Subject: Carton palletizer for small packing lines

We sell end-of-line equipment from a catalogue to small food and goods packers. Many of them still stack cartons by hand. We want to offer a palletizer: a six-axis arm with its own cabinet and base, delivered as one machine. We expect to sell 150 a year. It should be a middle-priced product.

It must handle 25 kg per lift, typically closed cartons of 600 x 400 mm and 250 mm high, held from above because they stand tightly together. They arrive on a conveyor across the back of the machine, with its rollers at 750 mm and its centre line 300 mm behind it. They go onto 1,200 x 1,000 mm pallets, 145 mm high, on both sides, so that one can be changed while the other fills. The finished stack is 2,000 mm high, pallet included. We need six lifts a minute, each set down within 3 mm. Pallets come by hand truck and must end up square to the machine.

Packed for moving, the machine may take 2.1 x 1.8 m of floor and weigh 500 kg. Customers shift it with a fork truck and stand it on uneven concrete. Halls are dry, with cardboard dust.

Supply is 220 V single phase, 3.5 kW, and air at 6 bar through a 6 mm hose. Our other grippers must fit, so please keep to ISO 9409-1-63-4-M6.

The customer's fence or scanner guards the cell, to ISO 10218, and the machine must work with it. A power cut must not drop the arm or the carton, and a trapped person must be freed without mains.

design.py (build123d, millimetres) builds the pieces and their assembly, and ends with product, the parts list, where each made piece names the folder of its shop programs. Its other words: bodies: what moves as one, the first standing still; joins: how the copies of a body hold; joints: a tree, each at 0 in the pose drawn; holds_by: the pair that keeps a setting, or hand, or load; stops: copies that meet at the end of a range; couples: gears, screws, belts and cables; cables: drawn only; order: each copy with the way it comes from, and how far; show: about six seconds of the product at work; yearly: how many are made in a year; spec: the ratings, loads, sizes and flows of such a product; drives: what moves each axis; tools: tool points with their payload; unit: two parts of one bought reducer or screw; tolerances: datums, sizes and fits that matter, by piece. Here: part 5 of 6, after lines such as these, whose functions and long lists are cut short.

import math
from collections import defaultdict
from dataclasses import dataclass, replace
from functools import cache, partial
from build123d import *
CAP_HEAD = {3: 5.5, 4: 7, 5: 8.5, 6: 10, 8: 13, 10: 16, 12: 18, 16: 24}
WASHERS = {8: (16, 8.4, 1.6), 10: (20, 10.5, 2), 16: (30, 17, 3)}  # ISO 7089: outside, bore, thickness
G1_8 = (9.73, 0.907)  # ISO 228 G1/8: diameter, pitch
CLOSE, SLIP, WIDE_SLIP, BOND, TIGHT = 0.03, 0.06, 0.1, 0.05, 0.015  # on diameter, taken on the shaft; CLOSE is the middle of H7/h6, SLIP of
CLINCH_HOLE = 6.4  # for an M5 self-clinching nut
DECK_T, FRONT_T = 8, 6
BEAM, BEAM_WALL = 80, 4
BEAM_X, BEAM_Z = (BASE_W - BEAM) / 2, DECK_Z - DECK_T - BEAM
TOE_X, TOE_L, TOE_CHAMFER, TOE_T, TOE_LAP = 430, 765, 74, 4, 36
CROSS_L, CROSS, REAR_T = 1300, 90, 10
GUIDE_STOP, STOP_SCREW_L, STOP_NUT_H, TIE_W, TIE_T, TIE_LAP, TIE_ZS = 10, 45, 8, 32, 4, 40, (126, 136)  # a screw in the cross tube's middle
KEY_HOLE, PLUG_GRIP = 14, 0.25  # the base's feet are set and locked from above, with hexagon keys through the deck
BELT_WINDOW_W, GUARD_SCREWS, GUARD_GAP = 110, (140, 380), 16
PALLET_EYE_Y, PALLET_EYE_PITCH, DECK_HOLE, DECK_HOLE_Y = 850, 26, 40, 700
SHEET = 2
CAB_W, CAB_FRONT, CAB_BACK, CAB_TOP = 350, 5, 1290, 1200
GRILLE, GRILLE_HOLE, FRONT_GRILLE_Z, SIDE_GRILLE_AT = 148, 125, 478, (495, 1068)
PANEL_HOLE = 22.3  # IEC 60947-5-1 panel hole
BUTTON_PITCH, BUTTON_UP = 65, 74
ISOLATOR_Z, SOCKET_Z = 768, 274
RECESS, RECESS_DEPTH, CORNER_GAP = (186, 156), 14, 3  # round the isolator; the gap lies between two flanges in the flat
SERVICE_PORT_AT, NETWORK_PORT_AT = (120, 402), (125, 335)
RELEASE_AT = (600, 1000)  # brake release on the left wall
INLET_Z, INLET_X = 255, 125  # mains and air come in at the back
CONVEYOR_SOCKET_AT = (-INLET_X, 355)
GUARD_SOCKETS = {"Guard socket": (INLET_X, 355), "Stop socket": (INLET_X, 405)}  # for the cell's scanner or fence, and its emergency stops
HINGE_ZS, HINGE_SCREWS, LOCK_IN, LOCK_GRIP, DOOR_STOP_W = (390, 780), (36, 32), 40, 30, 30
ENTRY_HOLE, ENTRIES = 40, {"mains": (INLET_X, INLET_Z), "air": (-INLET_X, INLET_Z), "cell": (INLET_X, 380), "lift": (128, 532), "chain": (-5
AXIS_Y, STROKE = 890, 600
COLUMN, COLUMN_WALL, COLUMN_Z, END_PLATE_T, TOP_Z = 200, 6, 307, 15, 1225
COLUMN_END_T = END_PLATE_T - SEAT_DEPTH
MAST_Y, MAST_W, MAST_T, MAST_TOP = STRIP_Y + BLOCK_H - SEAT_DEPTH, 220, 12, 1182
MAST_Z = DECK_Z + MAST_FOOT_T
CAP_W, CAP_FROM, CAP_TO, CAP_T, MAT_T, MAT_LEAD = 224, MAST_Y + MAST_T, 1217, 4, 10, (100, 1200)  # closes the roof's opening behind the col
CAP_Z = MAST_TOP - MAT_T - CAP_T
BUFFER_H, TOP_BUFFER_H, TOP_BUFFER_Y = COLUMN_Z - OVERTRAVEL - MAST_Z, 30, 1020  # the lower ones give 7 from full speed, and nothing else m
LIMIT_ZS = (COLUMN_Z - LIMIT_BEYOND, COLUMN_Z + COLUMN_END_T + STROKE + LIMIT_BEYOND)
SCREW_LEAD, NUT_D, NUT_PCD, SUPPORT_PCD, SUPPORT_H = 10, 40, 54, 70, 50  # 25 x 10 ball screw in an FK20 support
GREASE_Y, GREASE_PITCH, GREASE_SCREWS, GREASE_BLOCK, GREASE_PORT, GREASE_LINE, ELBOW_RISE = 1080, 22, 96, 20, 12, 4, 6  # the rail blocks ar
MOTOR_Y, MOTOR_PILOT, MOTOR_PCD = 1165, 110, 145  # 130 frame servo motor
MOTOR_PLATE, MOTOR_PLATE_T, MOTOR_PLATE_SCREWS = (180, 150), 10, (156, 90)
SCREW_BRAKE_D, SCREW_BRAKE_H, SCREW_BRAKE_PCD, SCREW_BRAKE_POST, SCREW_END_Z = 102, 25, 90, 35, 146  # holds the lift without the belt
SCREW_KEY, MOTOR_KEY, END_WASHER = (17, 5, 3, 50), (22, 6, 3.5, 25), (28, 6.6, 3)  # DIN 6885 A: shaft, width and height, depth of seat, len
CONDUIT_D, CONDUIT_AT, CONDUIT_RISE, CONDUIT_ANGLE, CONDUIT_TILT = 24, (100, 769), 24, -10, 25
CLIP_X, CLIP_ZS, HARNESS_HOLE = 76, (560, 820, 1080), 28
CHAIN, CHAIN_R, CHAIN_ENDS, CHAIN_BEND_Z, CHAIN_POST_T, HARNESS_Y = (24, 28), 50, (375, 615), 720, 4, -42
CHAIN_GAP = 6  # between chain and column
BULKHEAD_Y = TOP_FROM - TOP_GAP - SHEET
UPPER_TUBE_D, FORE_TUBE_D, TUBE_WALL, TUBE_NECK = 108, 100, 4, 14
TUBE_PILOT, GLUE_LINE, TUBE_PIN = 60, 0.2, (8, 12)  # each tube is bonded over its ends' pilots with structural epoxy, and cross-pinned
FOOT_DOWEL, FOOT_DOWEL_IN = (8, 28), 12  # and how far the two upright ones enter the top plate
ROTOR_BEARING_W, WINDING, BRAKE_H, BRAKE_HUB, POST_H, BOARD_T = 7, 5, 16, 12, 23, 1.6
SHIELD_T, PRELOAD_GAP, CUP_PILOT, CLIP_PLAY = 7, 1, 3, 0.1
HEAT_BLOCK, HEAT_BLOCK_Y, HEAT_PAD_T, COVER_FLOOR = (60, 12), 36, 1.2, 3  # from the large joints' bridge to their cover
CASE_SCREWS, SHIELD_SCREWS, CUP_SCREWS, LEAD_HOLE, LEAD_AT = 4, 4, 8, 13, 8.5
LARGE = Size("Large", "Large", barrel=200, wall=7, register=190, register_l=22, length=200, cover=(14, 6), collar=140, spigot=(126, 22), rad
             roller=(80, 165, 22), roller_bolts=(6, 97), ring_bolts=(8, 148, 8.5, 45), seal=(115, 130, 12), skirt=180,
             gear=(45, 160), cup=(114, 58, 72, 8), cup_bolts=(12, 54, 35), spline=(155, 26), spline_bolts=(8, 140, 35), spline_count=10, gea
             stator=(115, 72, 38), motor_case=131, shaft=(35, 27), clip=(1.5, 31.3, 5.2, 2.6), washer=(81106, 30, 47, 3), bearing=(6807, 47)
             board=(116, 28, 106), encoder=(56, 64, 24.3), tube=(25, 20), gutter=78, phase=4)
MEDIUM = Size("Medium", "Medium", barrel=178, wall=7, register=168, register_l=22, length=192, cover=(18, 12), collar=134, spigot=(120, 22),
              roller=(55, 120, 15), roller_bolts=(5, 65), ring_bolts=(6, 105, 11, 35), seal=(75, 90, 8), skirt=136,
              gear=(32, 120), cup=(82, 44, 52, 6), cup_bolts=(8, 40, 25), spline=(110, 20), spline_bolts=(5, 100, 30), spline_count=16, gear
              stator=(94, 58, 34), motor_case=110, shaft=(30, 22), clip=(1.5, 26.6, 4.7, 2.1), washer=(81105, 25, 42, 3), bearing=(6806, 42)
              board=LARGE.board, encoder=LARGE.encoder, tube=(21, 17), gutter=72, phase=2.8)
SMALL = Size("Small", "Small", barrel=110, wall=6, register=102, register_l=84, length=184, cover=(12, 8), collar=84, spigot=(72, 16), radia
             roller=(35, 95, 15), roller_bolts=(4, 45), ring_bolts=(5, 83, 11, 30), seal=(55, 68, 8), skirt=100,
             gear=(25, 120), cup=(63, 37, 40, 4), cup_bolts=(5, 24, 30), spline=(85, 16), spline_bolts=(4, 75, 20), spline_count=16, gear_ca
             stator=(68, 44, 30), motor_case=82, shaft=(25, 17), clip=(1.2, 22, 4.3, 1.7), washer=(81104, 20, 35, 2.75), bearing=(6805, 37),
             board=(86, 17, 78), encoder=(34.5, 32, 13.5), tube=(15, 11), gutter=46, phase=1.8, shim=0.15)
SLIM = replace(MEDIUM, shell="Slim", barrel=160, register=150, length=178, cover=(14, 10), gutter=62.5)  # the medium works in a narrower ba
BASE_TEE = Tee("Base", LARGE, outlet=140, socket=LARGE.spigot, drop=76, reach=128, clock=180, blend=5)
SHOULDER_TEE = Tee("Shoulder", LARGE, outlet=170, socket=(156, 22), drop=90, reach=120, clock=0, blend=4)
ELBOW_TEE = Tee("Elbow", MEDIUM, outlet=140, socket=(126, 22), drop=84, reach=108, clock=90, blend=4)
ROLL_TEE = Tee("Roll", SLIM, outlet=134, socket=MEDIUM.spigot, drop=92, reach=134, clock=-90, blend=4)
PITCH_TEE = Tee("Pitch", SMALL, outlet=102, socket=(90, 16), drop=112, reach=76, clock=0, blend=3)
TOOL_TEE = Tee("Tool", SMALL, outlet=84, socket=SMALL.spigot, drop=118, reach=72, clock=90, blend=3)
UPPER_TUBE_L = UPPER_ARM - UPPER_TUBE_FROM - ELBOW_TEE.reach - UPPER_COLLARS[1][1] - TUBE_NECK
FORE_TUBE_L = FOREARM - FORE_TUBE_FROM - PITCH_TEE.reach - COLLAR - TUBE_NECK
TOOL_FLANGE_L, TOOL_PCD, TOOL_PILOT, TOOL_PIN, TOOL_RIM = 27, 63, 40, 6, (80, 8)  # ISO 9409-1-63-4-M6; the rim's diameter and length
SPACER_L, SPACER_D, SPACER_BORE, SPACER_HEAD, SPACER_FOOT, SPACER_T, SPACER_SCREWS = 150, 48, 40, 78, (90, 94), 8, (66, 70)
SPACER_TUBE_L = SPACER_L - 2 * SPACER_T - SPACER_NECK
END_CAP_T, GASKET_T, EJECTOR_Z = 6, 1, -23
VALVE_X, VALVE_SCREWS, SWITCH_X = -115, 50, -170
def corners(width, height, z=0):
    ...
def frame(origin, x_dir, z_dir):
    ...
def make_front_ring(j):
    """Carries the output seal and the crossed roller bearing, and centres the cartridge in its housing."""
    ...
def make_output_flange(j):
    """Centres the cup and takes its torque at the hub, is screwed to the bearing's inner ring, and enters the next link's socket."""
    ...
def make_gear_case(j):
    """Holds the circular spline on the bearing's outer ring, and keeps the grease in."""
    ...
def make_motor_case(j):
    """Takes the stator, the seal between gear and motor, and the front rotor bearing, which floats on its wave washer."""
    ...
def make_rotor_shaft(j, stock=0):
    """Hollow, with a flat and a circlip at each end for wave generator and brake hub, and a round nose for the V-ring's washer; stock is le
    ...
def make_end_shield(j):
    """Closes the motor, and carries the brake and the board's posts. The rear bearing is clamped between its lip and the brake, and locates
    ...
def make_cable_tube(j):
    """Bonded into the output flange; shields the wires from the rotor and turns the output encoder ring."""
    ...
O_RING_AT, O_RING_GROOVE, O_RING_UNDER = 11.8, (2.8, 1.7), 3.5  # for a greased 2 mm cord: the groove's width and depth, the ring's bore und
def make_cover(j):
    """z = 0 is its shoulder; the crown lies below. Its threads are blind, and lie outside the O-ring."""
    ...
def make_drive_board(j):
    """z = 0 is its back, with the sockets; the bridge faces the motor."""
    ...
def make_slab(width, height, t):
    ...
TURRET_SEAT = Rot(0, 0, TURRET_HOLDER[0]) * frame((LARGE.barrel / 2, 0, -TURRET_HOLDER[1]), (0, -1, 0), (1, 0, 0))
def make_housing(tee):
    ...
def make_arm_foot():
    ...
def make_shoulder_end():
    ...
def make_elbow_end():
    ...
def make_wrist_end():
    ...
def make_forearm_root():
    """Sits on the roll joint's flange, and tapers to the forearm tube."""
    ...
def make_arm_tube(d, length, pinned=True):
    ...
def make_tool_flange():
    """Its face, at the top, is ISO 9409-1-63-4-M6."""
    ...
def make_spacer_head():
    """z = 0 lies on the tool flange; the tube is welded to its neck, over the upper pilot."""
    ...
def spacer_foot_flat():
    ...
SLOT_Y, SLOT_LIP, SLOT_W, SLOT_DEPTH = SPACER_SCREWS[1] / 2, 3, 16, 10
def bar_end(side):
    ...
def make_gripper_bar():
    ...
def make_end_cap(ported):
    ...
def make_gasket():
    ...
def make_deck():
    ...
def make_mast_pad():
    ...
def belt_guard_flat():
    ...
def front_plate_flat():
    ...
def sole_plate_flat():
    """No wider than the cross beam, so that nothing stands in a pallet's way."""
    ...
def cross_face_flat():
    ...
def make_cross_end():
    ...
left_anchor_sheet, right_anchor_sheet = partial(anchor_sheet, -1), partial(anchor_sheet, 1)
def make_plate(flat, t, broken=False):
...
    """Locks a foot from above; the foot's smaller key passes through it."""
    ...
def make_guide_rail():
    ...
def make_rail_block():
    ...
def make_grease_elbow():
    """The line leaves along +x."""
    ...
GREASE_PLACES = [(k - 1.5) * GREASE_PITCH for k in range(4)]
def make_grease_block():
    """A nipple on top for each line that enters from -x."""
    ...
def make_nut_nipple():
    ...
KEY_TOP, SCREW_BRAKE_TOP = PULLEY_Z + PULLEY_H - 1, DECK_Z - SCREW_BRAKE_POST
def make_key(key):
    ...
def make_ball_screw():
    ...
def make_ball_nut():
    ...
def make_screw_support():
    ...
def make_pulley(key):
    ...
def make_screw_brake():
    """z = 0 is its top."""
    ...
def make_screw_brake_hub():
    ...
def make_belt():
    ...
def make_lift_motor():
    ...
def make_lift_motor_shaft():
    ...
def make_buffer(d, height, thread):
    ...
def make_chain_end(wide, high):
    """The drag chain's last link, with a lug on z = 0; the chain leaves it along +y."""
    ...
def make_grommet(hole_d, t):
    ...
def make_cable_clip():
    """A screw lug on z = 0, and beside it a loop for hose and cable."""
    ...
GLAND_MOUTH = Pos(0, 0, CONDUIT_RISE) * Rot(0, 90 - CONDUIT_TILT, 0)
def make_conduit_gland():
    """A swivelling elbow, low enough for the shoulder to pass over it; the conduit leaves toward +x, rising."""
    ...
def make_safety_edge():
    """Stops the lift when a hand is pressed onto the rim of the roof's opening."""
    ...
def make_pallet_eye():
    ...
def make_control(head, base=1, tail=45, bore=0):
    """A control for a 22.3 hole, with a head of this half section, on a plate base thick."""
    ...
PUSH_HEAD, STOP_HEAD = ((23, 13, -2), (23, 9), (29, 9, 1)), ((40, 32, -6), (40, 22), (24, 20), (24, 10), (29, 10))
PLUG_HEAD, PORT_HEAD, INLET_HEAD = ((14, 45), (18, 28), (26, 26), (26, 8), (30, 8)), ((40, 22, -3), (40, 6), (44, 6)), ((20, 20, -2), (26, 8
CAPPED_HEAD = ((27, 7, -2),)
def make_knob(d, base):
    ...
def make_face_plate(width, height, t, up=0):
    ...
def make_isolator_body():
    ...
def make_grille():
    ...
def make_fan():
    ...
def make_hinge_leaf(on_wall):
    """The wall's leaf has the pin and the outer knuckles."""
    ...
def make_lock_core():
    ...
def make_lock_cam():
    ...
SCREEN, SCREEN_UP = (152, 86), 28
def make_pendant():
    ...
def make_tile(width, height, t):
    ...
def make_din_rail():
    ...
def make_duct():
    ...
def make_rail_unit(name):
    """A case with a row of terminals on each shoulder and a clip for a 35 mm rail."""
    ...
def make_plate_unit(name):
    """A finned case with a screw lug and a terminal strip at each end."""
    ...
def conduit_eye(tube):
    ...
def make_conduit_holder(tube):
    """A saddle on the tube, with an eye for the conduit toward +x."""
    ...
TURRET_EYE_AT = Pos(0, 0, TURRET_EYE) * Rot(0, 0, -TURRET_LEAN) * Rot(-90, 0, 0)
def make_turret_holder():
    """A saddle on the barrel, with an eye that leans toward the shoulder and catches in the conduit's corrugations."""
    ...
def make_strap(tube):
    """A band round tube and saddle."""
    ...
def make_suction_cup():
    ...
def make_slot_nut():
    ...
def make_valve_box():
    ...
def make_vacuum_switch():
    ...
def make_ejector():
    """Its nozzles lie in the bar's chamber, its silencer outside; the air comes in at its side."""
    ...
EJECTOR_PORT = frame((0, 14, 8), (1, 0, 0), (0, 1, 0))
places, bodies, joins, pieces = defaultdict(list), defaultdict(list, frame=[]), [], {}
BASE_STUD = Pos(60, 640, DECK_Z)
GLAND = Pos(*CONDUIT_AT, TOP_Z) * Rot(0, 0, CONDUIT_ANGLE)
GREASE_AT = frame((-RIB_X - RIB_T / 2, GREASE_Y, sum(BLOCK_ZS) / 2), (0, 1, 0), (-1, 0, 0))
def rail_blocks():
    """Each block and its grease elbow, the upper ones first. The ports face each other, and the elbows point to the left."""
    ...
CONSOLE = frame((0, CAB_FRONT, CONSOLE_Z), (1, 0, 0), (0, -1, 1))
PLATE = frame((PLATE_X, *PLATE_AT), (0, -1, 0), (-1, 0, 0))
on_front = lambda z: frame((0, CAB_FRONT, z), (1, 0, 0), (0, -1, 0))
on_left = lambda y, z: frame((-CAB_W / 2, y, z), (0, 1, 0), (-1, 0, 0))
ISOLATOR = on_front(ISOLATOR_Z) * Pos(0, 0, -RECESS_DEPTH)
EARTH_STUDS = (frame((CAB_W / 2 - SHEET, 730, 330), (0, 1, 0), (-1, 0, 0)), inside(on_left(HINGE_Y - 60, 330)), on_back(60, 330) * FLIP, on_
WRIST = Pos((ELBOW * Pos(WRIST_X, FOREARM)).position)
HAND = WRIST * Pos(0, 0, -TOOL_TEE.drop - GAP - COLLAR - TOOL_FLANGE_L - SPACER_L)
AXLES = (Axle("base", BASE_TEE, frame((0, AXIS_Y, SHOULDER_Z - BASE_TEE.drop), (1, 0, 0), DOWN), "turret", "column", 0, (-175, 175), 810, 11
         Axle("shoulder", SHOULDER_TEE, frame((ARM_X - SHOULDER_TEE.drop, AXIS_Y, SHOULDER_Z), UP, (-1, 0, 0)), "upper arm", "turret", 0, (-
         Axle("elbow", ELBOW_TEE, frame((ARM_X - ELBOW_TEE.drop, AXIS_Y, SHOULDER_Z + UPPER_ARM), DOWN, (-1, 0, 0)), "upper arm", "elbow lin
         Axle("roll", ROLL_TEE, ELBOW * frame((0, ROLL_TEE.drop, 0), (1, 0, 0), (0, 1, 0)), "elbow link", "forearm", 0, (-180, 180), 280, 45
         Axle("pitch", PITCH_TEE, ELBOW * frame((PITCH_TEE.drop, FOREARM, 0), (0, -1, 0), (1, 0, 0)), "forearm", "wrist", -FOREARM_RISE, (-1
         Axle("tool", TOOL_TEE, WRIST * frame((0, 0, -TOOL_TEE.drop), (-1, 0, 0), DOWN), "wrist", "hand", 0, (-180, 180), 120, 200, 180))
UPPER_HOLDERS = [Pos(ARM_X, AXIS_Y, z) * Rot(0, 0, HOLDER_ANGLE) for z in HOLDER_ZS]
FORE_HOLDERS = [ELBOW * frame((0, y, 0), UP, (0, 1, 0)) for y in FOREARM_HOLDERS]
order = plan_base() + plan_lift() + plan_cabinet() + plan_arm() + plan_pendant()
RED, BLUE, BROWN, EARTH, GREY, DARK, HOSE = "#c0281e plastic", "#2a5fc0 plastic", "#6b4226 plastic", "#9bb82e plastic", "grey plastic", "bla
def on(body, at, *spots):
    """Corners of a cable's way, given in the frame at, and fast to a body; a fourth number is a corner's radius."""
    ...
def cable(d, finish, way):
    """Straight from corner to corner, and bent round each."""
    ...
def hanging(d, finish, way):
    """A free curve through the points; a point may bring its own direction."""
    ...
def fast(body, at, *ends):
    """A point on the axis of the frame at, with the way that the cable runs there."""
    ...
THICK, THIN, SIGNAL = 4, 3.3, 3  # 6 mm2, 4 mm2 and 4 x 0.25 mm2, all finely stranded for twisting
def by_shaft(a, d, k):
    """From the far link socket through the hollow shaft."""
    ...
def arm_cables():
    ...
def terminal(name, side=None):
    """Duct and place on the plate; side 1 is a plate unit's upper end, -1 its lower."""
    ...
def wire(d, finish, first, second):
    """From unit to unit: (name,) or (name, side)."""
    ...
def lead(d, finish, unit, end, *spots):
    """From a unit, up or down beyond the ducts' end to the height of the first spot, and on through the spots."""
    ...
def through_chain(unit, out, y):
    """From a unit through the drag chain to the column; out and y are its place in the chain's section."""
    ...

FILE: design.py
def cabinet_cables():
    breaker, first, second, relay, logic, plc, controller, row, shunt, air, fuses, arm_breaker, bus, backup, brakes = ((name,) for name in (
        "Breaker", "Contactor 1", "Contactor 2", "Safety relay", "Logic supply", "PLC", "Motion controller", "Terminal row", "Shunt regulator", "Air regulator", "Logic fuses", "Arm breaker",
        "Bus contactor", "Backup supply", "Brake supply"))
    to_lift = lambda x, z: [(ENTRIES["lift"][0] + x, BULKHEAD_Y + y, ENTRIES["lift"][1] + z) for y in (-35, 45)]
    mains_filter, supply, lift, spot = ("Mains filter", 1), ("Arm supply", 1), ("Lift drive", 1), lambda at, *p: tuple((at * Pos(*p)).position)
    switch, stud, door_stud, hatch_stud, panel_stud = ISOLATOR, *EARTH_STUDS
    found = [cable(10, DARK, on("frame", Pos(), (INLET_X, CAB_BACK + 20, INLET_Z), (INLET_X, 45, INLET_Z), (INLET_X, 45, 640), (0, 45, 640), spot(switch, 0, -29, RECESS_DEPTH - 40)))]
    for k, finish in ((-1, BROWN), (1, BLUE)):
        found.append(lead(3.4, finish, breaker, 1, spot(switch, 10 * k, 18, -90), spot(switch, 10 * k, 18, -64)))
        found += [wire(3.4, finish, *ends) for ends in ((breaker, mains_filter), (mains_filter, logic), (mains_filter, first), (first, second), (second, supply), (second, lift))]
    found += [wire(4.5, finish, *ends) for finish in (RED, DARK) for ends in ((("Arm supply", -1), arm_breaker), (arm_breaker, bus), (bus, row), (row, shunt))] + [wire(4.5, GREY, shunt, ("Braking resistor", -1))]
    found += [wire(3.5, GREY, *ends) for ends in ((logic, backup), (backup, fuses), (fuses, relay), (fuses, plc), (fuses, controller), (fuses, lift), (fuses, brakes), (relay, first), (relay, second), (relay, lift))]
    found += [wire(3.5, GREY, *ends) for ends in ((relay, plc), (plc, controller), (controller, lift), (relay, bus), (controller, relay), (relay, row))]
    found += [wire(3.5, GREY, *ends) for ends in ((brakes, row), (brakes, first), (first, second), (second, row), (row, ("Lift drive", -1)))]
    found += [lead(3.5, GREY, unit, -1, spot(on_left(*RELEASE_AT) * at, 0, 0, -100), spot(on_left(*RELEASE_AT) * at, 0, 0, -45)) for unit, at in zip((brakes, row, backup, relay), corners(8, 8))]
    found += [wire(3.4, EARTH, row, (name, -1)) for name in ("Arm supply", "Lift drive", "Mains filter")] + [wire(3.4, EARTH, row, logic)]
    found += [lead(3.4, EARTH, row, -1, spot(at, 0, 0, out), spot(at, 0, 0, 16)) for at, out in ((stud, 80), (BASE_STUD, 75))]
    found.append(cable(3.4, EARTH, on("frame", stud, (0, 5.5, 5), (-8, 42, 5)) + on("frame", Pos(), *((INLET_X + 9, y, INLET_Z + 7) for y in (714, 1256))) + on("frame", hatch_stud, (0, 0, 34), (0, 0, 16))))
    found.append(lead(3.4, EARTH, row, -1, *((-INLET_X - 8, y, INLET_Z + 6) for y in (705, 770)), spot(panel_stud, 0, 0, 42), spot(panel_stud, 0, 0, 16)))
    for side, (x, z) in zip((-1, 1), GUARD_SOCKETS.values()):
        found.append(lead(5, GREY, relay, -1, *((x, y, ENTRIES["cell"][1] + 4 * side) for y in (710, 1150)), (x, CAB_BACK - 80, z), (x, CAB_BACK - 30, z)))
    x, z = CONVEYOR_SOCKET_AT
    found.append(lead(5, GREY, plc, -1, *((x, y, INLET_Z + 8) for y in (690, CAB_BACK - 80)), (x, CAB_BACK - 80, z), (x, CAB_BACK - 30, z)))
    found.append(lead(3, DARK, relay, -1, (*EDGE_LEAD, 1100), (*EDGE_LEAD, CAB_TOP)))
    found.append(lead(3, DARK, relay, -1, *to_lift(11, -4), (140, MAT_LEAD[1], 640), (*MAT_LEAD, 1100), (*MAT_LEAD, CAP_Z + CAP_T)))
    under = SCREW_BRAKE_TOP - SCREW_BRAKE_H + 7
    found.append(lead(5, DARK, relay, -1, (0, DECK_HOLE_Y + 9, 245), (0, DECK_HOLE_Y + 9, under), (0, AXIS_Y - SCREW_BRAKE_D / 2, under)))
    found.append(cable(3.4, EARTH, on("frame", Pos(), (INLET_X, 706, INLET_Z + 4), (INLET_X + 10, 706, INLET_Z + 75), spot(stud, -5.5, 0, 5))))
    found.append(cable(3.4, EARTH, on("frame", stud, (0, -5.5, 5), (0, -45, 5), (0, -45, 260)) + on("door", door_stud, (0, 0, 70), (0, 0, 16))))
    for x, unit in zip(BUTTON_XS, (relay, plc, relay, plc, relay)):
        tail = 14 if x == BUTTON_XS[0] else 45
        found.append(lead(3.5, GREY, unit, 1, spot(CONSOLE, x, BUTTON_UP, -100 - (x + 130) / 8), spot(CONSOLE, x, BUTTON_UP, -tail)))
    found.append(lead(3.5, GREY, fuses, 1, spot(on_front(FRONT_GRILLE_Z), 52, 52, -80), spot(on_front(FRONT_GRILLE_Z), 52, 52, -54)))
    found += [lead(d, GREY, unit, 1, spot(on_front(SOCKET_Z), x, 0, -60), spot(on_front(SOCKET_Z), x, 0, -20)) for d, unit, x in ((5, controller, -4), (3.5, relay, 4))]
    found += [lead(4, GREY, controller, -1, (*port, z), (*port, CAB_TOP - 30)) for port, z in ((SERVICE_PORT_AT, 1000), (NETWORK_PORT_AT, 990))]
    for k, z in enumerate(LIMIT_ZS):
        y, high = MAST_Y + MAST_T + 22, max(z, 580)
        found.append(lead(3.5, DARK, lift, -1, *to_lift(10, 2 + 5 * k), (140, 900, high), (140, 1240, high), (0, 1240, high), *([(0, y + 15, high), (0, y + 15, z)] if high > z else []), (0, y, z)))
    for side, d in ((-1, 8), (1, 6)):
        _, start = terminal("Lift drive", -1)
        x, y, z = spot(PLATE, *start)
        wide, high = ENTRIES["lift"][0], ENTRIES["lift"][1] - 7 * side
        found.append(cable(d, "#e07818 rubber" if side < 0 else "#3f8a4a rubber", on("frame", Pos(), (x, y, z), (x - 40, y, z), (x - 40, 725 + 8 * side, high), (wide, 725 + 8 * side, high), (wide, 1250, high), (25 * side, MOTOR_Y, high), (25 * side, MOTOR_Y, MAST_Z + MOTOR_PLATE_T + 240))))
    for side in (-1, 1):
        found.append(lead(3.5, DARK, plc, -1, (6 * side, DECK_HOLE_Y, 235), (6 * side, DECK_HOLE_Y, BEAM_Z - 6), (side * (BEAM_X - 60), PALLET_EYE_Y, BEAM_Z - 6), (side * (BEAM_X - 10), PALLET_EYE_Y, BEAM_Z - 6)))
    _, (x, y, z) = terminal(*air)
    found.append(cable(6, HOSE, on("frame", Pos(), (-INLET_X, CAB_BACK - 4, INLET_Z), (-INLET_X, 700, INLET_Z), spot(PLATE, x, y, z + 60), spot(PLATE, x, y, z))))
    for k, unit, size, finish in ((-1, row, THICK, RED), (0, row, SIGNAL, GREY), (1, row, THICK, DARK)):
        x = CHAIN_R + 3.5
        inner = by_shaft(AXLES[0], THICK, k)[::-1]
        middle = inner[0][1]
        found.append(cable(size, finish, through_chain(unit, 3.5, 5 * k) + on("column", Pos(), (x, CHAIN_Y + 5 * k, COLUMN_Z - 35 + 5 * k), (x, AXIS_Y + HARNESS_Y - 5 * k, COLUMN_Z - 35 + 5 * k), (x, AXIS_Y + HARNESS_Y - 5 * k, 1080), (middle.X, middle.Y, 1200)) + inner))
    for k, unit, size, finish in ((-1, air, 6, HOSE), (1, plc, 4.5, GREY)):
        x, y = CONDUIT_AT[0], CONDUIT_AT[1] + 3.5 * k
        clipped, low = (CLIP_X - 3.5 * k, AXIS_Y - COLUMN / 2 - 8), COLUMN_Z - 10 + 4 * k
        rise = on("column", Pos(), (CHAIN_R - 4, CHAIN_Y + 4 * k, low), (CLIP_X + 18, CHAIN_Y - 10 + 4 * k, low), (*clipped, CLIP_ZS[0] - 80), (*clipped, CLIP_ZS[-1] + 35), (x, y, TOP_Z - 40), (x, y, TOP_Z + 8))
        found.append(cable(size, finish, through_chain(unit, -4, 4 * k) + rise))
    chain = on("frame", Pos(0, CHAIN_Y), (-CHAIN_R, 0, CHAIN_ENDS[1] + 24), *((side * CHAIN_R, 0, CHAIN_BEND_Z + CHAIN_R, CHAIN_R) for side in (-1, 1))) + on("column", Pos(0, CHAIN_Y), (CHAIN_R, 0, CHAIN_ENDS[0] + 24))
    return found + [cable(16, "black plastic", chain)]  # the drag chain, 20 x 24 inside, whose bend rises by half the stroke


def grease_lines():
    """From each rail block round the web's edge to its nipple; the right blocks' lines pass between the left blocks' elbows."""
    found = []
    for (_, elbow), y in zip(rail_blocks(), GREASE_PLACES):
        start, end = (elbow * Pos(5, 0, ELBOW_RISE)).position, (GREASE_AT * Pos(-4, y, GREASE_PORT)).position
        aside = [(30, start.Y, start.Z), (-10, start.Y, end.Z)] if start.X > 0 else []
        found.append(cable(GREASE_LINE, "white plastic", on("frame", Pos(), tuple(start), *aside, (end.X, start.Y, end.Z), tuple(end))))
    return found


def outer_cables():
    eye = lambda body, at, tube: fast(body, at * Pos(conduit_eye(tube), 0), (-12, 1), (12, 1))
    valve, ejector = HAND * Pos(VALVE_X, SLOT_Y), HAND * bar_end(-1) * Pos(0, EJECTOR_Z, GASKET_T + END_CAP_T)
    # Base and shoulder each have a short loop of their own, held at both ends. The corrugated conduit carries its own weight, and stays above the top plate all through their ranges.
    conduit = fast("column", GLAND * GLAND_MOUTH, (12, 1), (42, 1)) + on("column", Pos(), (185, 724, 1295), (180, 659, 1313))
    conduit += on("turret", Pos(), (124, 618, 1317), (53, 633, 1314), (7, 686, 1325), (-5, 744, 1362)) + fast("turret", AXLES[0].at * TURRET_SEAT * TURRET_EYE_AT, (-12, 1), (12, 1))
    conduit += on("turret", Pos(), (60, 748, 1501), (108, 664, 1517)) + on("upper arm", Pos(), (173, 641, 1494), (229, 677, 1479), (244, 744, 1495), (208, 806, 1560))
    conduit += [p for at in UPPER_HOLDERS for p in eye("upper arm", at, UPPER_TUBE_D)] + on("upper arm", Pos(), (194, 800, 2150))
    conduit += on("elbow link", Pos(), (155, 742, 2232), (60, 690, 2264), (-52, 735, 2268), (-92, 850, 2285), (-62, 975, 2336))
    conduit += [p for at in FORE_HOLDERS for p in eye("forearm", at, FORE_TUBE_D)] + on("forearm", WRIST, (-160, 10, 75))
    conduit += on("wrist", WRIST, (-75, 105, 35), (25, 105, -60), (78, 55, -165)) + on("hand", HAND, (45, 45, 50)) + fast("hand", valve * frame((18, 0, 28), (0, 1, 0), (1, 0, 0)), (50, -1), (0, -1))
    desk, front = partial(on, "frame", CONSOLE), partial(on, "frame", Pos())
    coil = fast("frame", on_front(SOCKET_Z), (47, 1)) + front((-26, -92, 274), (-76, -78, 318), (-92, -25, 466), (-70, -25, 660), (-68, -25, 790), (-90, -25, 925))
    coil += desk((-108, 84, 46), (-80, 148, 22), (-35, 168, 8), (35, 168, 8), (105, 150, 16), (162, 85, 44)) + front((178, -25, 940), (125, -32, 828), (20, -42, 780), (-58, -36, 830), (-94, -34, 928))
    coil += desk((-102, 86, 54), (-72, 150, 32), (-35, 168, 19), (35, 168, 19), (90, 148, 28), (138, 87, 46)) + front((150, -22, 932), (105, -18, 852), (22, -16, 828), (-45, -16, 852), (-76, -18, 922))
    coil += desk((-92, 88, 42), (-64, 148, 40), (-30, 168, 30), (35, 168, 30), (95, 140, 46), (135, 100, 58), (178, 112, 42), (172, 158, 28), (120, 176, 38), (76, 188, 48))
    hose = on("hand", valve, (-18, 0, 25), (-60, 0, 25)) + on("hand", ejector * EJECTOR_PORT, (0, 0, 45), (0, 0, 6))
    return [hanging(CONDUIT_D, DARK, conduit), hanging(9, DARK, coil), cable(6, HOSE, hose), cable(3, DARK, on("hand", HAND, (SWITCH_X + 11, 0, 16), (VALVE_X, 0, 16), (VALVE_X, SLOT_Y - 18, 16)))]


# Mains, 220 V 16 A: gland, isolator, breaker C20, filter; on to the logic supply, and through both contactors to arm supply and lift drive.
#   The motion controller holds arm and lift together to 3.2 kW at the mains.
# 48 V, 28 A and 62 A at the peak, from the arm supply: breaker, bus contactor, terminal row with shunt regulator and braking resistor (4.3 kW at 54 V), drag chain, column, and from
#   board to board through the six joints: 6 mm2 to the shoulder and 4 mm2 from there on. Every wire, socket and board bears more than the breaker holds.
#   Each joint's board drives its motor (40, 18 or 9 A; 56 A at the large ones' peak) and its brake (0.2 A) through the motor socket. Its processor reads the motor's ring and the thermistor;
#   a second one, with its own regulator, clock and transceiver, reads the output's ring. Each sends its angle to the safety relay in its own CANopen Safety frames, every 10 ms.
# The signal cable beside it has four cores. The CAN pair runs from the motion controller by the safety relay, and ends at 120 ohm in the last plug. AUX, 48 V from the brake supply, feeds the boards' logic.
#   SAFE, 48 V from the same supply through the auxiliary contacts of both contactors, is the only feed of the six brake coils and gate drivers. The two take 72 W of its 120.
#   On each board a resistor ahead of the gate supply's converter damps the surge as those contacts close.
# 24 V 10 A, from the logic supply through the backup supply, 7.9 A in all, to five fuses. 8 A: brake supply (3.3 A, and 5.6 at its full load). 4 A each: safety relay with coils, screw brake and scanner (2.1 A);
#   PLC with fan and valve (0.7); motion controller with pendant (1); lift drive's logic and motor brake (0.8). Without mains the battery feeds them all. Each grey lead holds both poles and its signals.
# Lift motor, its earth and its brake: lift drive, orange cable; its encoder: lift drive, green cable; limit switches: lift drive, black leads. Screw brake and its encoder: safety relay.
# Both emergency stops, the cell's (stop socket), scanner or fence (guard socket), enabling switch, mode switch, reset button, safety edge and mat: safety relay.
#   At a trip it calls the drives' quick stop and closes both lift brakes while the motors still hold; after a fixed delay it opens both contactors, the bus contactor and the lift drive's safe torque off.
#   SAFE is then dead, so the arm has no torque and its brakes fall in, whatever the software does and however long the bus stays charged.
#   The relay also trips if the two encoders of an axis disagree, if a frame is late, or if elbow or gripper, as it works them out from the angles, leave their zone or pass the mode's speed.
# In automatic, lift and arm move only while scanner or fence are clear, and then at full speed over the whole stroke; otherwise the relay holds them at a watched standstill.
#   The guard socket has two channels for each side. A setting for one open side keeps elbow, gripper and carton out of it and the lift at 20 mm/s; it stays locked while someone there can reach the turning shoulder.
# In teaching they move only under the enabling switch: the gripper at 250 mm/s, the lift at 20 mm/s over its whole stroke. From that speed it stops in 1 mm, and edge and mat give 5.
# Rescue, with or without mains: the release button starts the backup supply, tells the relay, and while it is held feeds SAFE, and with it the lift drive's battery input.
#   The pendant then eases one arm brake at a time, with the motor's phases shorted, or opens both lift brakes and drives the column up at 10 mm/s. The battery lasts 20 minutes of that.
# Start and halt buttons, both pallet sensors, and carton ready and conveyor run (conveyor socket): PLC. Valve and vacuum switch: PLC, by the grey cable in drag chain and conduit.
# Grease: one nipple on the ball nut and four on the left rib, with a line to each rail block; all face the lift panel.
# Air, 6 bar: 150 l tank with non-return valve, safety valve and venting hand valve, which stands apart; inlet, regulator, hose in drag chain and conduit, valve, ejector. The valve is open without current, so a stop drops no carton.
# Earth: mains cable to the wall's stud, and on to door, hatch and terminal row, which earths mounting plate, lift panel, base, both supplies, lift drive and filter.
cables = cabinet_cables() + arm_cables() + outer_cables() + grease_lines()


if __name__ == "__main__":
    assembly = Compound(children=[
        *[at * make_deck() for at in places["Deck"]],  # Deck
        *[at * make_mast_pad() for at in places["Mast pad"]],  # Mast pad
        *[at * make_side_beam() for at in places["Side beam"]],  # Side beam
        *[at * make_plate(front_plate_flat, FRONT_T, broken=True) for at in places["Front plate"]],  # Front plate
        *[at * make_cross_tube() for at in places["Cross tube"]],  # Cross tube
        *[at * make_rear_plate() for at in places["Rear plate"]],  # Rear plate
        *[at * make_foot_block() for at in places["Foot block"]],  # Foot block
        *[at * make_fork_pocket() for at in places["Fork pocket"]],  # Fork pocket
        *[at * make_plate(sole_plate_flat, DECK_T, broken=True) for at in places["Sole plate"]],  # Sole plate
        *[at * make_plate(cross_face_flat, REAR_T, broken=True) for at in places["Cross face"]],  # Cross face
        *[at * make_cross_end() for at in places["Cross end"]],  # Cross end
        *[at * make_folded(left_anchor_sheet) for at in places["Left anchor plate"]],  # Left anchor plate
        *[at * make_folded(right_anchor_sheet) for at in places["Right anchor plate"]],  # Right anchor plate
        *[at * make_folded(toe_wall_sheet, broken=True) for at in places["Toe wall"]],  # Toe wall
        *[at * make_plate(toe_lid_flat, TOE_T, broken=True) for at in places["Toe lid"]],  # Toe lid
        *[at * make_mitred_tube(GUIDE_ARM_L) for at in places["Guide arm"]],  # Guide arm
        *[at * make_mitred_tube(GUIDE_LEG_L) for at in places["Guide leg"]],  # Guide leg
        *[at * make_plate(guide_tie_flat, TIE_T) for at in places["Guide tie"]],  # Guide tie
        *[at * make_guide_sole() for at in places["Guide sole"]],  # Guide sole
        *[at * make_plate(guide_pad_flat, BEAM_WALL) for at in places["Guide pad"]],  # Guide pad
        *[at * make_mast_foot() for at in places["Mast foot"]],  # Mast foot
        *[at * make_mast_web() for at in places["Mast web"]],  # Mast web
        *[at * make_mast_rib() for at in places["Mast rib"]],  # Mast rib
        *[at * make_plate(mast_cap_flat, CAP_T) for at in places["Mast cap"]],  # Mast cap
        *[at * make_stop_lug() for at in places["Stop lug"]],  # Stop lug
        *[at * make_motor_plate() for at in places["Motor plate"]],  # Motor plate
        *[at * make_column_tube() for at in places["Column tube"]],  # Column tube
        *[at * make_rail_strip() for at in places["Rail strip"]],  # Rail strip
        *[at * make_column_sole() for at in places["Column sole"]],  # Column sole
        *[at * make_top_plate() for at in places["Top plate"]],  # Top plate
        *[at * make_folded(skirt_sheet) for at in places["Column skirt"]],  # Column skirt
        *[at * make_folded(chain_post_sheet) for at in places["Chain post"]],  # Chain post
        *[at * make_plate(belt_guard_flat, SHEET, broken=True) for at in places["Belt guard"]],  # Belt guard
        *[at * make_folded(right_side_sheet, broken=True) for at in places["Right side"]],  # Right side
        *[at * make_cabinet_front() for at in places["Cabinet front"]],  # Cabinet front
        *[at * make_folded(back_sheet, broken=True) for at in places["Cabinet back"]],  # Cabinet back
        *[at * make_folded(left_side_sheet, broken=True) for at in places["Left side"]],  # Left side
        *[at * make_plate(bulkhead_flat, SHEET) for at in places["Bulkhead"]],  # Bulkhead
        *[at * make_folded(door_stop_sheet) for at in places["Door stop"]],  # Door stop
        *[at * make_folded(top_sheet, broken=True) for at in places["Cabinet top"]],  # Cabinet top
        *[at * make_folded(pendant_holder_sheet) for at in places["Pendant holder"]],  # Pendant holder
        *[at * make_mounting_plate() for at in places["Mounting plate"]],  # Mounting plate
        *[at * make_folded(door_sheet, broken=True) for at in places["Door"]],  # Door
        *[at * make_plate(hatch_flat, SHEET, broken=True) for at in places["Hatch"]],  # Hatch
        *[at * make_plate(lift_panel_flat, SHEET, broken=True) for at in places["Lift panel"]],  # Lift panel
        *[at * make_folded(isolator_tray_sheet) for at in places["Isolator tray"]],  # Isolator tray
        *[at * make_arm_foot() for at in places["Arm foot"]],  # Arm foot
        *[at * make_front_ring(LARGE) for at in places["Large front ring"]],  # Large front ring
        *[at * make_output_flange(LARGE) for at in places["Large output flange"]],  # Large output flange
        *[at * make_cable_tube(LARGE) for at in places["Large cable tube"]],  # Large cable tube
        *[at * make_gear_case(LARGE) for at in places["Large gear case"]],  # Large gear case
        *[at * make_motor_case(LARGE) for at in places["Large motor case"]],  # Large motor case
        *[at * make_rotor_shaft(LARGE) for at in places["Large rotor shaft"]],  # Large rotor shaft
        *[at * make_end_shield(LARGE) for at in places["Large end shield"]],  # Large end shield
        *[at * make_drive_board(LARGE) for at in places["Large drive board"]],  # Large drive board
        *[at * make_housing(BASE_TEE) for at in places["Base housing"]],  # Base housing
        *[at * make_housing(SHOULDER_TEE) for at in places["Shoulder housing"]],  # Shoulder housing
        *[at * make_arm_tube(UPPER_TUBE_D, UPPER_TUBE_L) for at in places["Upper arm tube"]],  # Upper arm tube
        *[at * make_shoulder_end() for at in places["Shoulder end"]],  # Shoulder end
        *[at * make_elbow_end() for at in places["Elbow end"]],  # Elbow end
        *[at * make_front_ring(MEDIUM) for at in places["Medium front ring"]],  # Medium front ring
        *[at * make_output_flange(MEDIUM) for at in places["Medium output flange"]],  # Medium output flange
        *[at * make_cable_tube(MEDIUM) for at in places["Medium cable tube"]],  # Medium cable tube
        *[at * make_gear_case(MEDIUM) for at in places["Medium gear case"]],  # Medium gear case
        *[at * make_motor_case(MEDIUM) for at in places["Medium motor case"]],  # Medium motor case
        *[at * make_rotor_shaft(MEDIUM) for at in places["Medium rotor shaft"]],  # Medium rotor shaft
        *[at * make_end_shield(MEDIUM) for at in places["Medium end shield"]],  # Medium end shield
        *[at * make_housing(ELBOW_TEE) for at in places["Elbow housing"]],  # Elbow housing
        *[at * make_front_ring(SLIM) for at in places["Slim front ring"]],  # Slim front ring
        *[at * make_housing(ROLL_TEE) for at in places["Roll housing"]],  # Roll housing
        *[at * make_arm_tube(FORE_TUBE_D, FORE_TUBE_L) for at in places["Forearm tube"]],  # Forearm tube
        *[at * make_forearm_root() for at in places["Forearm root"]],  # Forearm root
        *[at * make_wrist_end() for at in places["Wrist end"]],  # Wrist end
        *[at * make_front_ring(SMALL) for at in places["Small front ring"]],  # Small front ring
        *[at * make_output_flange(SMALL) for at in places["Small output flange"]],  # Small output flange
        *[at * make_cable_tube(SMALL) for at in places["Small cable tube"]],  # Small cable tube
        *[at * make_gear_case(SMALL) for at in places["Small gear case"]],  # Small gear case
        *[at * make_motor_case(SMALL) for at in places["Small motor case"]],  # Small motor case
        *[at * make_rotor_shaft(SMALL) for at in places["Small rotor shaft"]],  # Small rotor shaft
        *[at * make_end_shield(SMALL) for at in places["Small end shield"]],  # Small end shield
        *[at * make_drive_board(SMALL) for at in places["Small drive board"]],  # Small drive board
        *[at * make_housing(PITCH_TEE) for at in places["Pitch housing"]],  # Pitch housing
        *[at * make_housing(TOOL_TEE) for at in places["Tool housing"]],  # Tool housing
        *[at * make_tool_flange() for at in places["Tool flange"]],  # Tool flange
        *[at * make_arm_tube(SPACER_D, SPACER_TUBE_L, pinned=False) for at in places["Spacer tube"]],  # Spacer tube
        *[at * make_spacer_head() for at in places["Spacer head"]],  # Spacer head
        *[at * make_plate(spacer_foot_flat, SPACER_T) for at in places["Spacer foot"]],  # Spacer foot
        *[at * make_gripper_bar() for at in places["Gripper bar"]],  # Gripper bar
        *[at * make_gasket() for at in places["Cap gasket"]],  # Cap gasket
        *[at * make_end_cap(True) for at in places["Ejector cap"]],  # Ejector cap
        *[at * make_end_cap(False) for at in places["End cap"]],  # End cap
        *[at * make_cover(LARGE) for at in places["Large cover"]],  # Large cover
        *[at * make_cover(MEDIUM) for at in places["Medium cover"]],  # Medium cover
        *[at * make_cover(SLIM) for at in places["Slim cover"]],  # Slim cover
        *[at * make_cover(SMALL) for at in places["Small cover"]],  # Small cover
        *[at * make_slab(*HEAT_BLOCK, LARGE.heat_block) for at in places["Heat block"]],  # Heat block
        *[at * make_turned((0, 0), (14, 0), (14, 3), (11, 3), (11, 8), (6, 8), (6, 16), (0, 16)) for at in places["Earth stud"]],  # Earth stud
        *[at * make_levelling_foot() for at in places["Levelling foot"]],  # Levelling foot
        *[at * make_jam_screw() for at in places["Foot jam screw"]],  # Foot jam screw
        *[at * make_turned((0, 0), (KEY_HOLE - 2, 0), (KEY_HOLE - 2, -6), (KEY_HOLE + PLUG_GRIP, -6, 0.5), (KEY_HOLE + PLUG_GRIP, 0), (KEY_HOLE + 3, 0), (KEY_HOLE, 1), (0, 1)) for at in places["Deck plug"]],  # Deck plug
        *[at * make_nut(16, 24, 14.8) for at in places["Foot nut"]],  # Foot nut
        *[at * make_nut(GUIDE_STOP, 17, STOP_NUT_H) for at in places["Stop nut"]],  # Stop nut
        *[at * make_nut(10, 16, 8.4) for at in places["Guide lock nut"]],  # Guide lock nut
        *[at * make_grommet(DECK_HOLE, DECK_T) for at in places["Deck grommet"]],  # Deck grommet
        *[at * make_grommet(ENTRY_HOLE, SHEET) for at in places["Bulkhead grommet"]],  # Bulkhead grommet
        *[at * make_turned((0, -SHEET), (ENTRY_HOLE + PLUG_GRIP, -SHEET, 0.5), (ENTRY_HOLE + PLUG_GRIP, 0), (ENTRY_HOLE + 6, 0), (ENTRY_HOLE + 4, 2), (0, 2)) for at in places["Bulkhead plug"]],  # Bulkhead plug
        *[at * make_pallet_eye() for at in places["Pallet sensor"]],  # Pallet sensor
        *[at * make_buffer(50, BUFFER_H, 10) for at in places["Lower buffer"]],  # Lower buffer
        *[at * make_buffer(30, TOP_BUFFER_H, 8) for at in places["Upper buffer"]],  # Upper buffer
        *[at * make_turned(*race(32, SUPPORT_H, 0), (20, -SUPPORT_H), (20, 0)) for at in places["Support inner ring"]],  # Support inner ring
        *[at * make_screw_support() for at in places["Screw support"]],  # Screw support

        *[at * make_turned((0, -15), (12, -15), (12, 0), (17, 0), (17, 4), (12, 4), (12, 22), (0, 22)) for at in places["Limit switch"]],  # Limit switch
        *[at * make_ring(*WASHERS[8][:2], 0, WASHERS[8][2]) for at in places["Washer M8"]],  # Washer M8
        *[at * make_ring(*WASHERS[10][:2], 0, WASHERS[10][2]) for at in places["Washer M10"]],  # Washer M10
        *[at * make_lift_motor() for at in places["Lift motor"]],  # Lift motor
        *[at * make_lift_motor_shaft() for at in places["Lift motor shaft"]],  # Lift motor shaft
        *[at * make_guide_rail() for at in places["Guide rail"]],  # Guide rail
        *[at * make_turned((0, -3), (CAP_HEAD[6] + 1 + TIGHT, -3, 0.3), (CAP_HEAD[6] + 1 + TIGHT, 0), (0, 0)) for at in places["Rail plug"]],  # Rail plug
        *[at * make_rail_block() for at in places["Rail block"]],  # Rail block
        *[at * make_ball_screw() for at in places["Ball screw"]],  # Ball screw
        *[at * make_ball_nut() for at in places["Ball nut"]],  # Ball nut
        *[at * make_nut_nipple() for at in places["Nut nipple"]],  # Nut nipple
        *[at * make_grease_elbow() for at in places["Grease elbow"]],  # Grease elbow
        *[at * make_grease_block() for at in places["Grease block"]],  # Grease block
        *[at * make_cable_clip() for at in places["Cable clip"]],  # Cable clip
        *[at * make_grommet(HARNESS_HOLE, COLUMN_END_T) for at in places["Column grommet"]],  # Column grommet
        *[at * make_ring(36, 20, -12, 0) for at in places["Screw lock nut"]],  # Screw lock nut
        *[at * make_turned((5, -0.9), (CLINCH_HOLE, -0.9), (CLINCH_HOLE, 0), (8.7, 0), (8.7, 2), (5, 2)) for at in places["Clinch nut"]],  # Clinch nut
        *[at * make_pulley(SCREW_KEY) for at in places["Screw pulley"]],  # Screw pulley
        *[at * make_pulley(MOTOR_KEY) for at in places["Motor pulley"]],  # Motor pulley
        *[at * make_belt() for at in places["Lift belt"]],  # Lift belt
        *[at * make_key(SCREW_KEY) for at in places["Screw key"]],  # Screw key
        *[at * make_key(MOTOR_KEY) for at in places["Motor key"]],  # Motor key
        *[at * make_post(6, SCREW_BRAKE_POST) for at in places["Brake post"]],  # Brake post
        *[at * make_screw_brake() for at in places["Screw brake"]],  # Screw brake
        *[at * make_screw_brake_hub() for at in places["Screw brake hub"]],  # Screw brake hub
        *[at * make_ring(*END_WASHER[:2], 0, END_WASHER[2]) for at in places["Shaft end washer"]],  # Shaft end washer
        *[at * make_chain_end(*CHAIN[::-1]) for at in places["Fixed chain end"]],  # Fixed chain end
        *[at * make_nut(5, 8, 4.7) for at in places["Chain nut"]],  # Chain nut
        *[at * make_chain_end(*CHAIN) for at in places["Moving chain end"]],  # Moving chain end
        *[at * make_ring(*WASHERS[16][:2], 0, WASHERS[16][2]) for at in places["Washer M16"]],  # Washer M16
        *[at * make_ring(10, 5.3, 0, GUARD_GAP) for at in places["Guard spacer"]],  # Guard spacer
        *[at * make_ring(10, 5.3, 0, CHAIN_GAP) for at in places["Chain spacer"]],  # Chain spacer
        *[at * make_turned((6, 0), (12, 0), (12, -19), (20, -19), (20, -22), (0, -22), (0, -14), (6, -14)) for at in places["Plate stud"]],  # Plate stud
        *[at * make_face_plate(30, 44, 1, 7) for at in places["Legend plate"]],  # Legend plate
        *[at * make_knob(29, 1) for at in places["Mode switch"]],  # Mode switch
        *[at * make_ring(30, 22, 0, 6) for at in places["Ring nut"]],  # Ring nut
        *[at * make_control(PUSH_HEAD) for at in places["Start button"]],  # Start button
        *[at * make_control(PUSH_HEAD) for at in places["Reset button"]],  # Reset button
        *[at * make_control(PUSH_HEAD) for at in places["Halt button"]],  # Halt button
        *[at * make_control(PUSH_HEAD) for at in places["Release button"]],  # Release button
        *[at * make_ring(60, PANEL_HOLE, 0, 1) for at in places["Stop plate"]],  # Stop plate
        *[at * make_control(STOP_HEAD) for at in places["Emergency stop"]],  # Emergency stop
        *[at * make_face_plate(64, 64, 8) for at in places["Isolator plate"]],  # Isolator plate
        *[at * make_knob(46, 8) for at in places["Isolator knob"]],  # Isolator knob
        *[at * make_isolator_body() for at in places["Isolator"]],  # Isolator
        *[at * make_face_plate(55, 55, 2) for at in places["Socket plate"]],  # Socket plate
        *[at * make_control(PLUG_HEAD, 2, 20) for at in places["Pendant plug"]],  # Pendant plug
        *[at * make_control(PORT_HEAD, 0, 30) for at in places["Service port"]],  # Service port
        *[at * make_control(CAPPED_HEAD, 0, 30) for at in places["Network port"]],  # Network port
        *[at * make_control(CAPPED_HEAD, 0, 30) for at in places["Guard socket"]],  # Guard socket
        *[at * make_control(CAPPED_HEAD, 0, 30) for at in places["Stop socket"]],  # Stop socket
        *[at * make_control(CAPPED_HEAD, 0, 30) for at in places["Conveyor socket"]],  # Conveyor socket
        *[at * make_control(INLET_HEAD, 0, 16, 12) for at in places["Mains gland"]],  # Mains gland
        *[at * make_control(INLET_HEAD, 0, 16, 8) for at in places["Air inlet"]],  # Air inlet
        *[at * make_din_rail() for at in places["DIN rail"]],  # DIN rail
        *[at * make_duct() for at in places["Wire duct"]],  # Wire duct
        *[at * make_rail_unit("Breaker") for at in places["Breaker"]],  # Breaker
        *[at * make_rail_unit("Contactor") for at in places["Contactor"]],  # Contactor
        *[at * make_rail_unit("Safety relay") for at in places["Safety relay"]],  # Safety relay
        *[at * make_rail_unit("Logic supply") for at in places["Logic supply"]],  # Logic supply
        *[at * make_rail_unit("PLC") for at in places["PLC"]],  # PLC
        *[at * make_rail_unit("Motion controller") for at in places["Motion controller"]],  # Motion controller
        *[at * make_rail_unit("Terminal row") for at in places["Terminal row"]],  # Terminal row
        *[at * make_rail_unit("Bus contactor") for at in places["Bus contactor"]],  # Bus contactor
        *[at * make_rail_unit("Backup supply") for at in places["Backup supply"]],  # Backup supply
        *[at * make_rail_unit("Brake supply") for at in places["Brake supply"]],  # Brake supply
        *[at * make_rail_unit("Logic fuses") for at in places["Logic fuses"]],  # Logic fuses
        *[at * make_rail_unit("Arm breaker") for at in places["Arm breaker"]],  # Arm breaker
        *[at * make_rail_unit("Shunt regulator") for at in places["Shunt regulator"]],  # Shunt regulator
        *[at * make_rail_unit("Air regulator") for at in places["Air regulator"]],  # Air regulator
        *[at * make_plate_unit("Lift drive") for at in places["Lift drive"]],  # Lift drive
        *[at * make_plate_unit("Arm supply") for at in places["Arm supply"]],  # Arm supply
        *[at * make_plate_unit("Mains filter") for at in places["Mains filter"]],  # Mains filter
        *[at * make_plate_unit("Braking resistor") for at in places["Braking resistor"]],  # Braking resistor
        *[at * make_grille() for at in places["Fan grille"]],  # Fan grille
        *[at * make_grille() for at in places["Outlet grille"]],  # Outlet grille
        *[at * make_fan() for at in places["Fan"]],  # Fan
        *[at * make_turned((16.1, 5), (28, 5, 2), (28, 0), (22, 0), (22, 0.1 - LOCK_GRIP), (12.06, 0.1 - LOCK_GRIP), (12.06, -0.05), (16.1, -0.05)) for at in places["Lock body"]],  # Lock body
        *[at * make_lock_core() for at in places["Lock core"]],  # Lock core
        *[at * make_hinge_leaf(True) for at in places["Hinge wall leaf"]],  # Hinge wall leaf
        *[at * make_hinge_leaf(False) for at in places["Hinge door leaf"]],  # Hinge door leaf
        *[at * make_lock_cam() for at in places["Lock cam"]],  # Lock cam
        *[at * make_safety_edge() for at in places["Safety edge"]],  # Safety edge
        *[at * make_tile(CAP_W - 4, CAP_TO - CAP_FROM - 4, MAT_T) for at in places["Switching mat"]],  # Switching mat
        *[at * make_conduit_gland() for at in places["Conduit gland"]],  # Conduit gland
        *[at * make_turret_holder() for at in places["Turret holder"]],  # Turret holder
        *[at * make_lip_seal(*LARGE.seal) for at in places["Large output seal"]],  # Large output seal
        *[at * make_roller_ring(LARGE, True) for at in places["Large roller outer ring"]],  # Large roller outer ring
        *[at * make_roller_ring(LARGE, False) for at in places["Large roller inner ring"]],  # Large roller inner ring
        *[at * make_flexspline(LARGE) for at in places["Large flexspline"]],  # Large flexspline
        *[at * make_wave_generator(LARGE) for at in places["Large wave generator"]],  # Large wave generator
        *[at * make_v_ring(LARGE) for at in places["Large tube seal"]],  # Large tube seal
        *[at * make_seal_washer(LARGE) for at in places["Large seal washer"]],  # Large seal washer
        *[at * make_circular_spline(LARGE) for at in places["Large circular spline"]],  # Large circular spline
        *[at * make_lip_seal(LARGE.shaft[0], LARGE.shaft[0] + 7, 4) for at in places["Large motor seal"]],  # Large motor seal
        *[at * make_stator(LARGE) for at in places["Large stator"]],  # Large stator
        *[at * make_rotor(LARGE) for at in places["Large rotor"]],  # Large rotor
        *[at * make_turned((LEAD_HOLE - 2, -6), (LEAD_HOLE, -6), (LEAD_HOLE, 0), (LEAD_HOLE + 2, 0), (LEAD_HOLE + 2, 0.8), (LEAD_HOLE - 2, 0.8)) for at in places["Lead bush"]],  # Lead bush
        *[at * make_ball_ring(LARGE, True) for at in places["Large bearing outer ring"]],  # Large bearing outer ring
        *[at * make_ball_ring(LARGE, False) for at in places["Large bearing inner ring"]],  # Large bearing inner ring
        *[at * make_ring(LARGE.bearing[1] - 0.4, LARGE.bearing[1] - 5, -PRELOAD_GAP, 0) for at in places["Large wave washer"]],  # Large wave washer
        *[at * make_brake_disc(LARGE) for at in places["Large brake disc"]],  # Large brake disc
        *[at * make_circlip(LARGE) for at in places["Large circlip"]],  # Large circlip
        *[at * make_tube_bush(LARGE) for at in places["Large tube bush"]],  # Large tube bush
        *[at * make_motor_encoder_ring(LARGE) for at in places["Large motor encoder ring"]],  # Large motor encoder ring
        *[at * make_output_encoder_ring(LARGE) for at in places["Large output encoder ring"]],  # Large output encoder ring
        *[at * make_brake(LARGE) for at in places["Large brake"]],  # Large brake
        *[at * make_board_socket("Link socket") for at in places["Link socket"]],  # Link socket
        *[at * make_board_socket("Motor socket") for at in places["Motor socket"]],  # Motor socket
        *[at * make_post(3, POST_H) for at in places["Board post"]],  # Board post
        *[at * make_slab(*HEAT_BLOCK, HEAT_PAD_T) for at in places["Heat pad"]],  # Heat pad
        *[at * make_dowel(*LARGE.dowel) for at in places["Dowel 8x16"]],  # Dowel 8x16
        *[at * make_dowel(*SMALL.dowel) for at in places["Dowel 6x16"]],  # Dowel 6x16
        *[at * make_dowel(*FOOT_DOWEL) for at in places["Dowel 8x28"]],  # Dowel 8x28
        *[at * make_pin(*TUBE_PIN) for at in places["Upper arm pin"]],  # Upper arm pin
        *[at * make_pin(*TUBE_PIN) for at in places["Forearm pin"]],  # Forearm pin
        *[at * make_lip_seal(*MEDIUM.seal) for at in places["Medium output seal"]],  # Medium output seal
        *[at * make_roller_ring(MEDIUM, True) for at in places["Medium roller outer ring"]],  # Medium roller outer ring
        *[at * make_roller_ring(MEDIUM, False) for at in places["Medium roller inner ring"]],  # Medium roller inner ring
        *[at * make_flexspline(MEDIUM) for at in places["Medium flexspline"]],  # Medium flexspline
        *[at * make_wave_generator(MEDIUM) for at in places["Medium wave generator"]],  # Medium wave generator
        *[at * make_v_ring(MEDIUM) for at in places["Medium tube seal"]],  # Medium tube seal
        *[at * make_seal_washer(MEDIUM) for at in places["Medium seal washer"]],  # Medium seal washer
        *[at * make_circular_spline(MEDIUM) for at in places["Medium circular spline"]],  # Medium circular spline
        *[at * make_lip_seal(MEDIUM.shaft[0], MEDIUM.shaft[0] + 7, 4) for at in places["Medium motor seal"]],  # Medium motor seal
        *[at * make_stator(MEDIUM) for at in places["Medium stator"]],  # Medium stator
        *[at * make_rotor(MEDIUM) for at in places["Medium rotor"]],  # Medium rotor
        *[at * make_ball_ring(MEDIUM, True) for at in places["Medium bearing outer ring"]],  # Medium bearing outer ring
        *[at * make_ball_ring(MEDIUM, False) for at in places["Medium bearing inner ring"]],  # Medium bearing inner ring
        *[at * make_ring(MEDIUM.bearing[1] - 0.4, MEDIUM.bearing[1] - 5, -PRELOAD_GAP, 0) for at in places["Medium wave washer"]],  # Medium wave washer
        *[at * make_brake_disc(MEDIUM) for at in places["Medium brake disc"]],  # Medium brake disc
        *[at * make_circlip(MEDIUM) for at in places["Medium circlip"]],  # Medium circlip
        *[at * make_tube_bush(MEDIUM) for at in places["Medium tube bush"]],  # Medium tube bush
        *[at * make_motor_encoder_ring(MEDIUM) for at in places["Medium motor encoder ring"]],  # Medium motor encoder ring
        *[at * make_output_encoder_ring(MEDIUM) for at in places["Medium output encoder ring"]],  # Medium output encoder ring
        *[at * make_brake(MEDIUM) for at in places["Medium brake"]],  # Medium brake
        *[at * make_lip_seal(*SMALL.seal) for at in places["Small output seal"]],  # Small output seal
        *[at * make_roller_ring(SMALL, True) for at in places["Small roller outer ring"]],  # Small roller outer ring
        *[at * make_roller_ring(SMALL, False) for at in places["Small roller inner ring"]],  # Small roller inner ring
        *[at * make_flexspline(SMALL) for at in places["Small flexspline"]],  # Small flexspline
        *[at * make_friction_shim(SMALL) for at in places["Small friction shim"]],  # Small friction shim
        *[at * make_wave_generator(SMALL) for at in places["Small wave generator"]],  # Small wave generator
        *[at * make_v_ring(SMALL) for at in places["Small tube seal"]],  # Small tube seal
        *[at * make_seal_washer(SMALL) for at in places["Small seal washer"]],  # Small seal washer
        *[at * make_circular_spline(SMALL) for at in places["Small circular spline"]],  # Small circular spline
        *[at * make_lip_seal(SMALL.shaft[0], SMALL.shaft[0] + 7, 4) for at in places["Small motor seal"]],  # Small motor seal
        *[at * make_stator(SMALL) for at in places["Small stator"]],  # Small stator
        *[at * make_rotor(SMALL) for at in places["Small rotor"]],  # Small rotor
        *[at * make_ball_ring(SMALL, True) for at in places["Small bearing outer ring"]],  # Small bearing outer ring
        *[at * make_ball_ring(SMALL, False) for at in places["Small bearing inner ring"]],  # Small bearing inner ring
        *[at * make_ring(SMALL.bearing[1] - 0.4, SMALL.bearing[1] - 5, -PRELOAD_GAP, 0) for at in places["Small wave washer"]],  # Small wave washer
        *[at * make_brake_disc(SMALL) for at in places["Small brake disc"]],  # Small brake disc
        *[at * make_circlip(SMALL) for at in places["Small circlip"]],  # Small circlip
        *[at * make_tube_bush(SMALL) for at in places["Small tube bush"]],  # Small tube bush
        *[at * make_motor_encoder_ring(SMALL) for at in places["Small motor encoder ring"]],  # Small motor encoder ring
        *[at * make_output_encoder_ring(SMALL) for at in places["Small output encoder ring"]],  # Small output encoder ring
        *[at * make_brake(SMALL) for at in places["Small brake"]],  # Small brake
        *[at * make_turned((0, 0), (TOOL_PIN, 0, 0.6), (TOOL_PIN, 14, 0.6), (0, 14)) for at in places["Tool pin"]],  # Tool pin
        *[at * make_slot_nut() for at in places["Slot nut"]],  # Slot nut
        *[at * make_ejector() for at in places["Ejector"]],  # Ejector
        *[at * make_turned((4, -5), (G1_8[0], -5), (G1_8[0], 0), (13, 0), (13, 18, 1), (6.1, 18), (6.1, 6), (4, 6)) for at in places["Air fitting"]],  # Air fitting
        *[at * make_suction_cup() for at in places["Suction cup"]],  # Suction cup
        *[at * make_vacuum_switch() for at in places["Vacuum switch"]],  # Vacuum switch
        *[at * make_valve_box() for at in places["Valve box"]],  # Valve box
        *[at * make_o_ring(LARGE.register - O_RING_UNDER) for at in places["Large cover seal"]],  # Large cover seal
        *[at * make_o_ring(MEDIUM.register - O_RING_UNDER) for at in places["Medium cover seal"]],  # Medium cover seal
        *[at * make_o_ring(SLIM.register - O_RING_UNDER) for at in places["Slim cover seal"]],  # Slim cover seal
        *[at * make_o_ring(SMALL.register - O_RING_UNDER) for at in places["Small cover seal"]],  # Small cover seal
        *[at * make_conduit_holder(UPPER_TUBE_D) for at in places["Upper arm holder"]],  # Upper arm holder
        *[at * make_strap(UPPER_TUBE_D) for at in places["Upper arm strap"]],  # Upper arm strap
        *[at * make_conduit_holder(FORE_TUBE_D) for at in places["Forearm holder"]],  # Forearm holder
        *[at * make_strap(FORE_TUBE_D) for at in places["Forearm strap"]],  # Forearm strap
        *[at * make_pendant() for at in places["Pendant"]],  # Pendant
        *[at * make_tile(*SCREEN, 1.5) for at in places["Pendant screen"]],  # Pendant screen
        *[at * make_tile(13, 13, 1.5) for at in places["Pendant key"]],  # Pendant key
        *[at * make_tile(13, 13, 1.5) for at in places["Pendant mode key"]],  # Pendant mode key
        *[at * make_tile(10, 5, 1) for at in places["Pendant lamp"]],  # Pendant lamp
        *[at * make_turned((0, 0), (30, 0), (30, 12, 2), (0, 12)) for at in places["Pendant wheel"]],  # Pendant wheel
        *[at * make_turned((0, 0), (20, 0), (20, 10), (34, 12), (34, 22, -5), (0, 22)) for at in places["Pendant stop"]],  # Pendant stop
        *[at * make_turned((0, 0), (24, 0), (24, 12, 2), (0, 12)) for at in places["Pendant key switch"]],  # Pendant key switch
        *[at * make_screw("ISO4017", 10, 45) for at in places["Hexagon bolt M10x45"]],  # Hexagon bolt M10x45
        *[at * make_screw("ISO4017", 10, 30) for at in places["Hexagon bolt M10x30"]],  # Hexagon bolt M10x30
        *[at * make_screw("ISO4762", 4, 16) for at in places["Cap screw M4x16"]],  # Cap screw M4x16
        *[at * make_screw("ISO4762", 10, 20) for at in places["Cap screw M10x20"]],  # Cap screw M10x20
        *[at * make_screw("ISO4762", 6, 35) for at in places["Cap screw M6x35"]],  # Cap screw M6x35
        *[at * make_screw("ISO4762", 8, 25) for at in places["Cap screw M8x25"]],  # Cap screw M8x25
        *[at * make_screw("ISO4762", 8, 20) for at in places["Cap screw M8x20"]],  # Cap screw M8x20
        *[at * make_screw("ISO4762", 6, 20) for at in places["Cap screw M6x20"]],  # Cap screw M6x20
        *[at * make_screw("ISO7380", 5, 8) for at in places["Button screw M5x8"]],  # Button screw M5x8
        *[at * make_screw("ISO10642", 5, 20) for at in places["Countersunk screw M5x20"]],  # Countersunk screw M5x20
        *[at * make_screw("ISO4026", 5, 8) for at in places["Set screw M5x8"]],  # Set screw M5x8
        *[at * make_screw("ISO4762", 6, 16) for at in places["Cap screw M6x16"]],  # Cap screw M6x16
        *[at * make_screw("ISO7380", 5, 16) for at in places["Button screw M5x16"]],  # Button screw M5x16
        *[at * make_screw("ISO4762", 16, 50) for at in places["Cap screw M16x50"]],  # Cap screw M16x50
        *[at * make_screw("ISO4762", 5, 30) for at in places["Cap screw M5x30"]],  # Cap screw M5x30
        *[at * make_screw("ISO4762", 4, 6) for at in places["Cap screw M4x6"]],  # Cap screw M4x6
        *[at * make_screw("ISO4762", 6, 12) for at in places["Cap screw M6x12"]],  # Cap screw M6x12
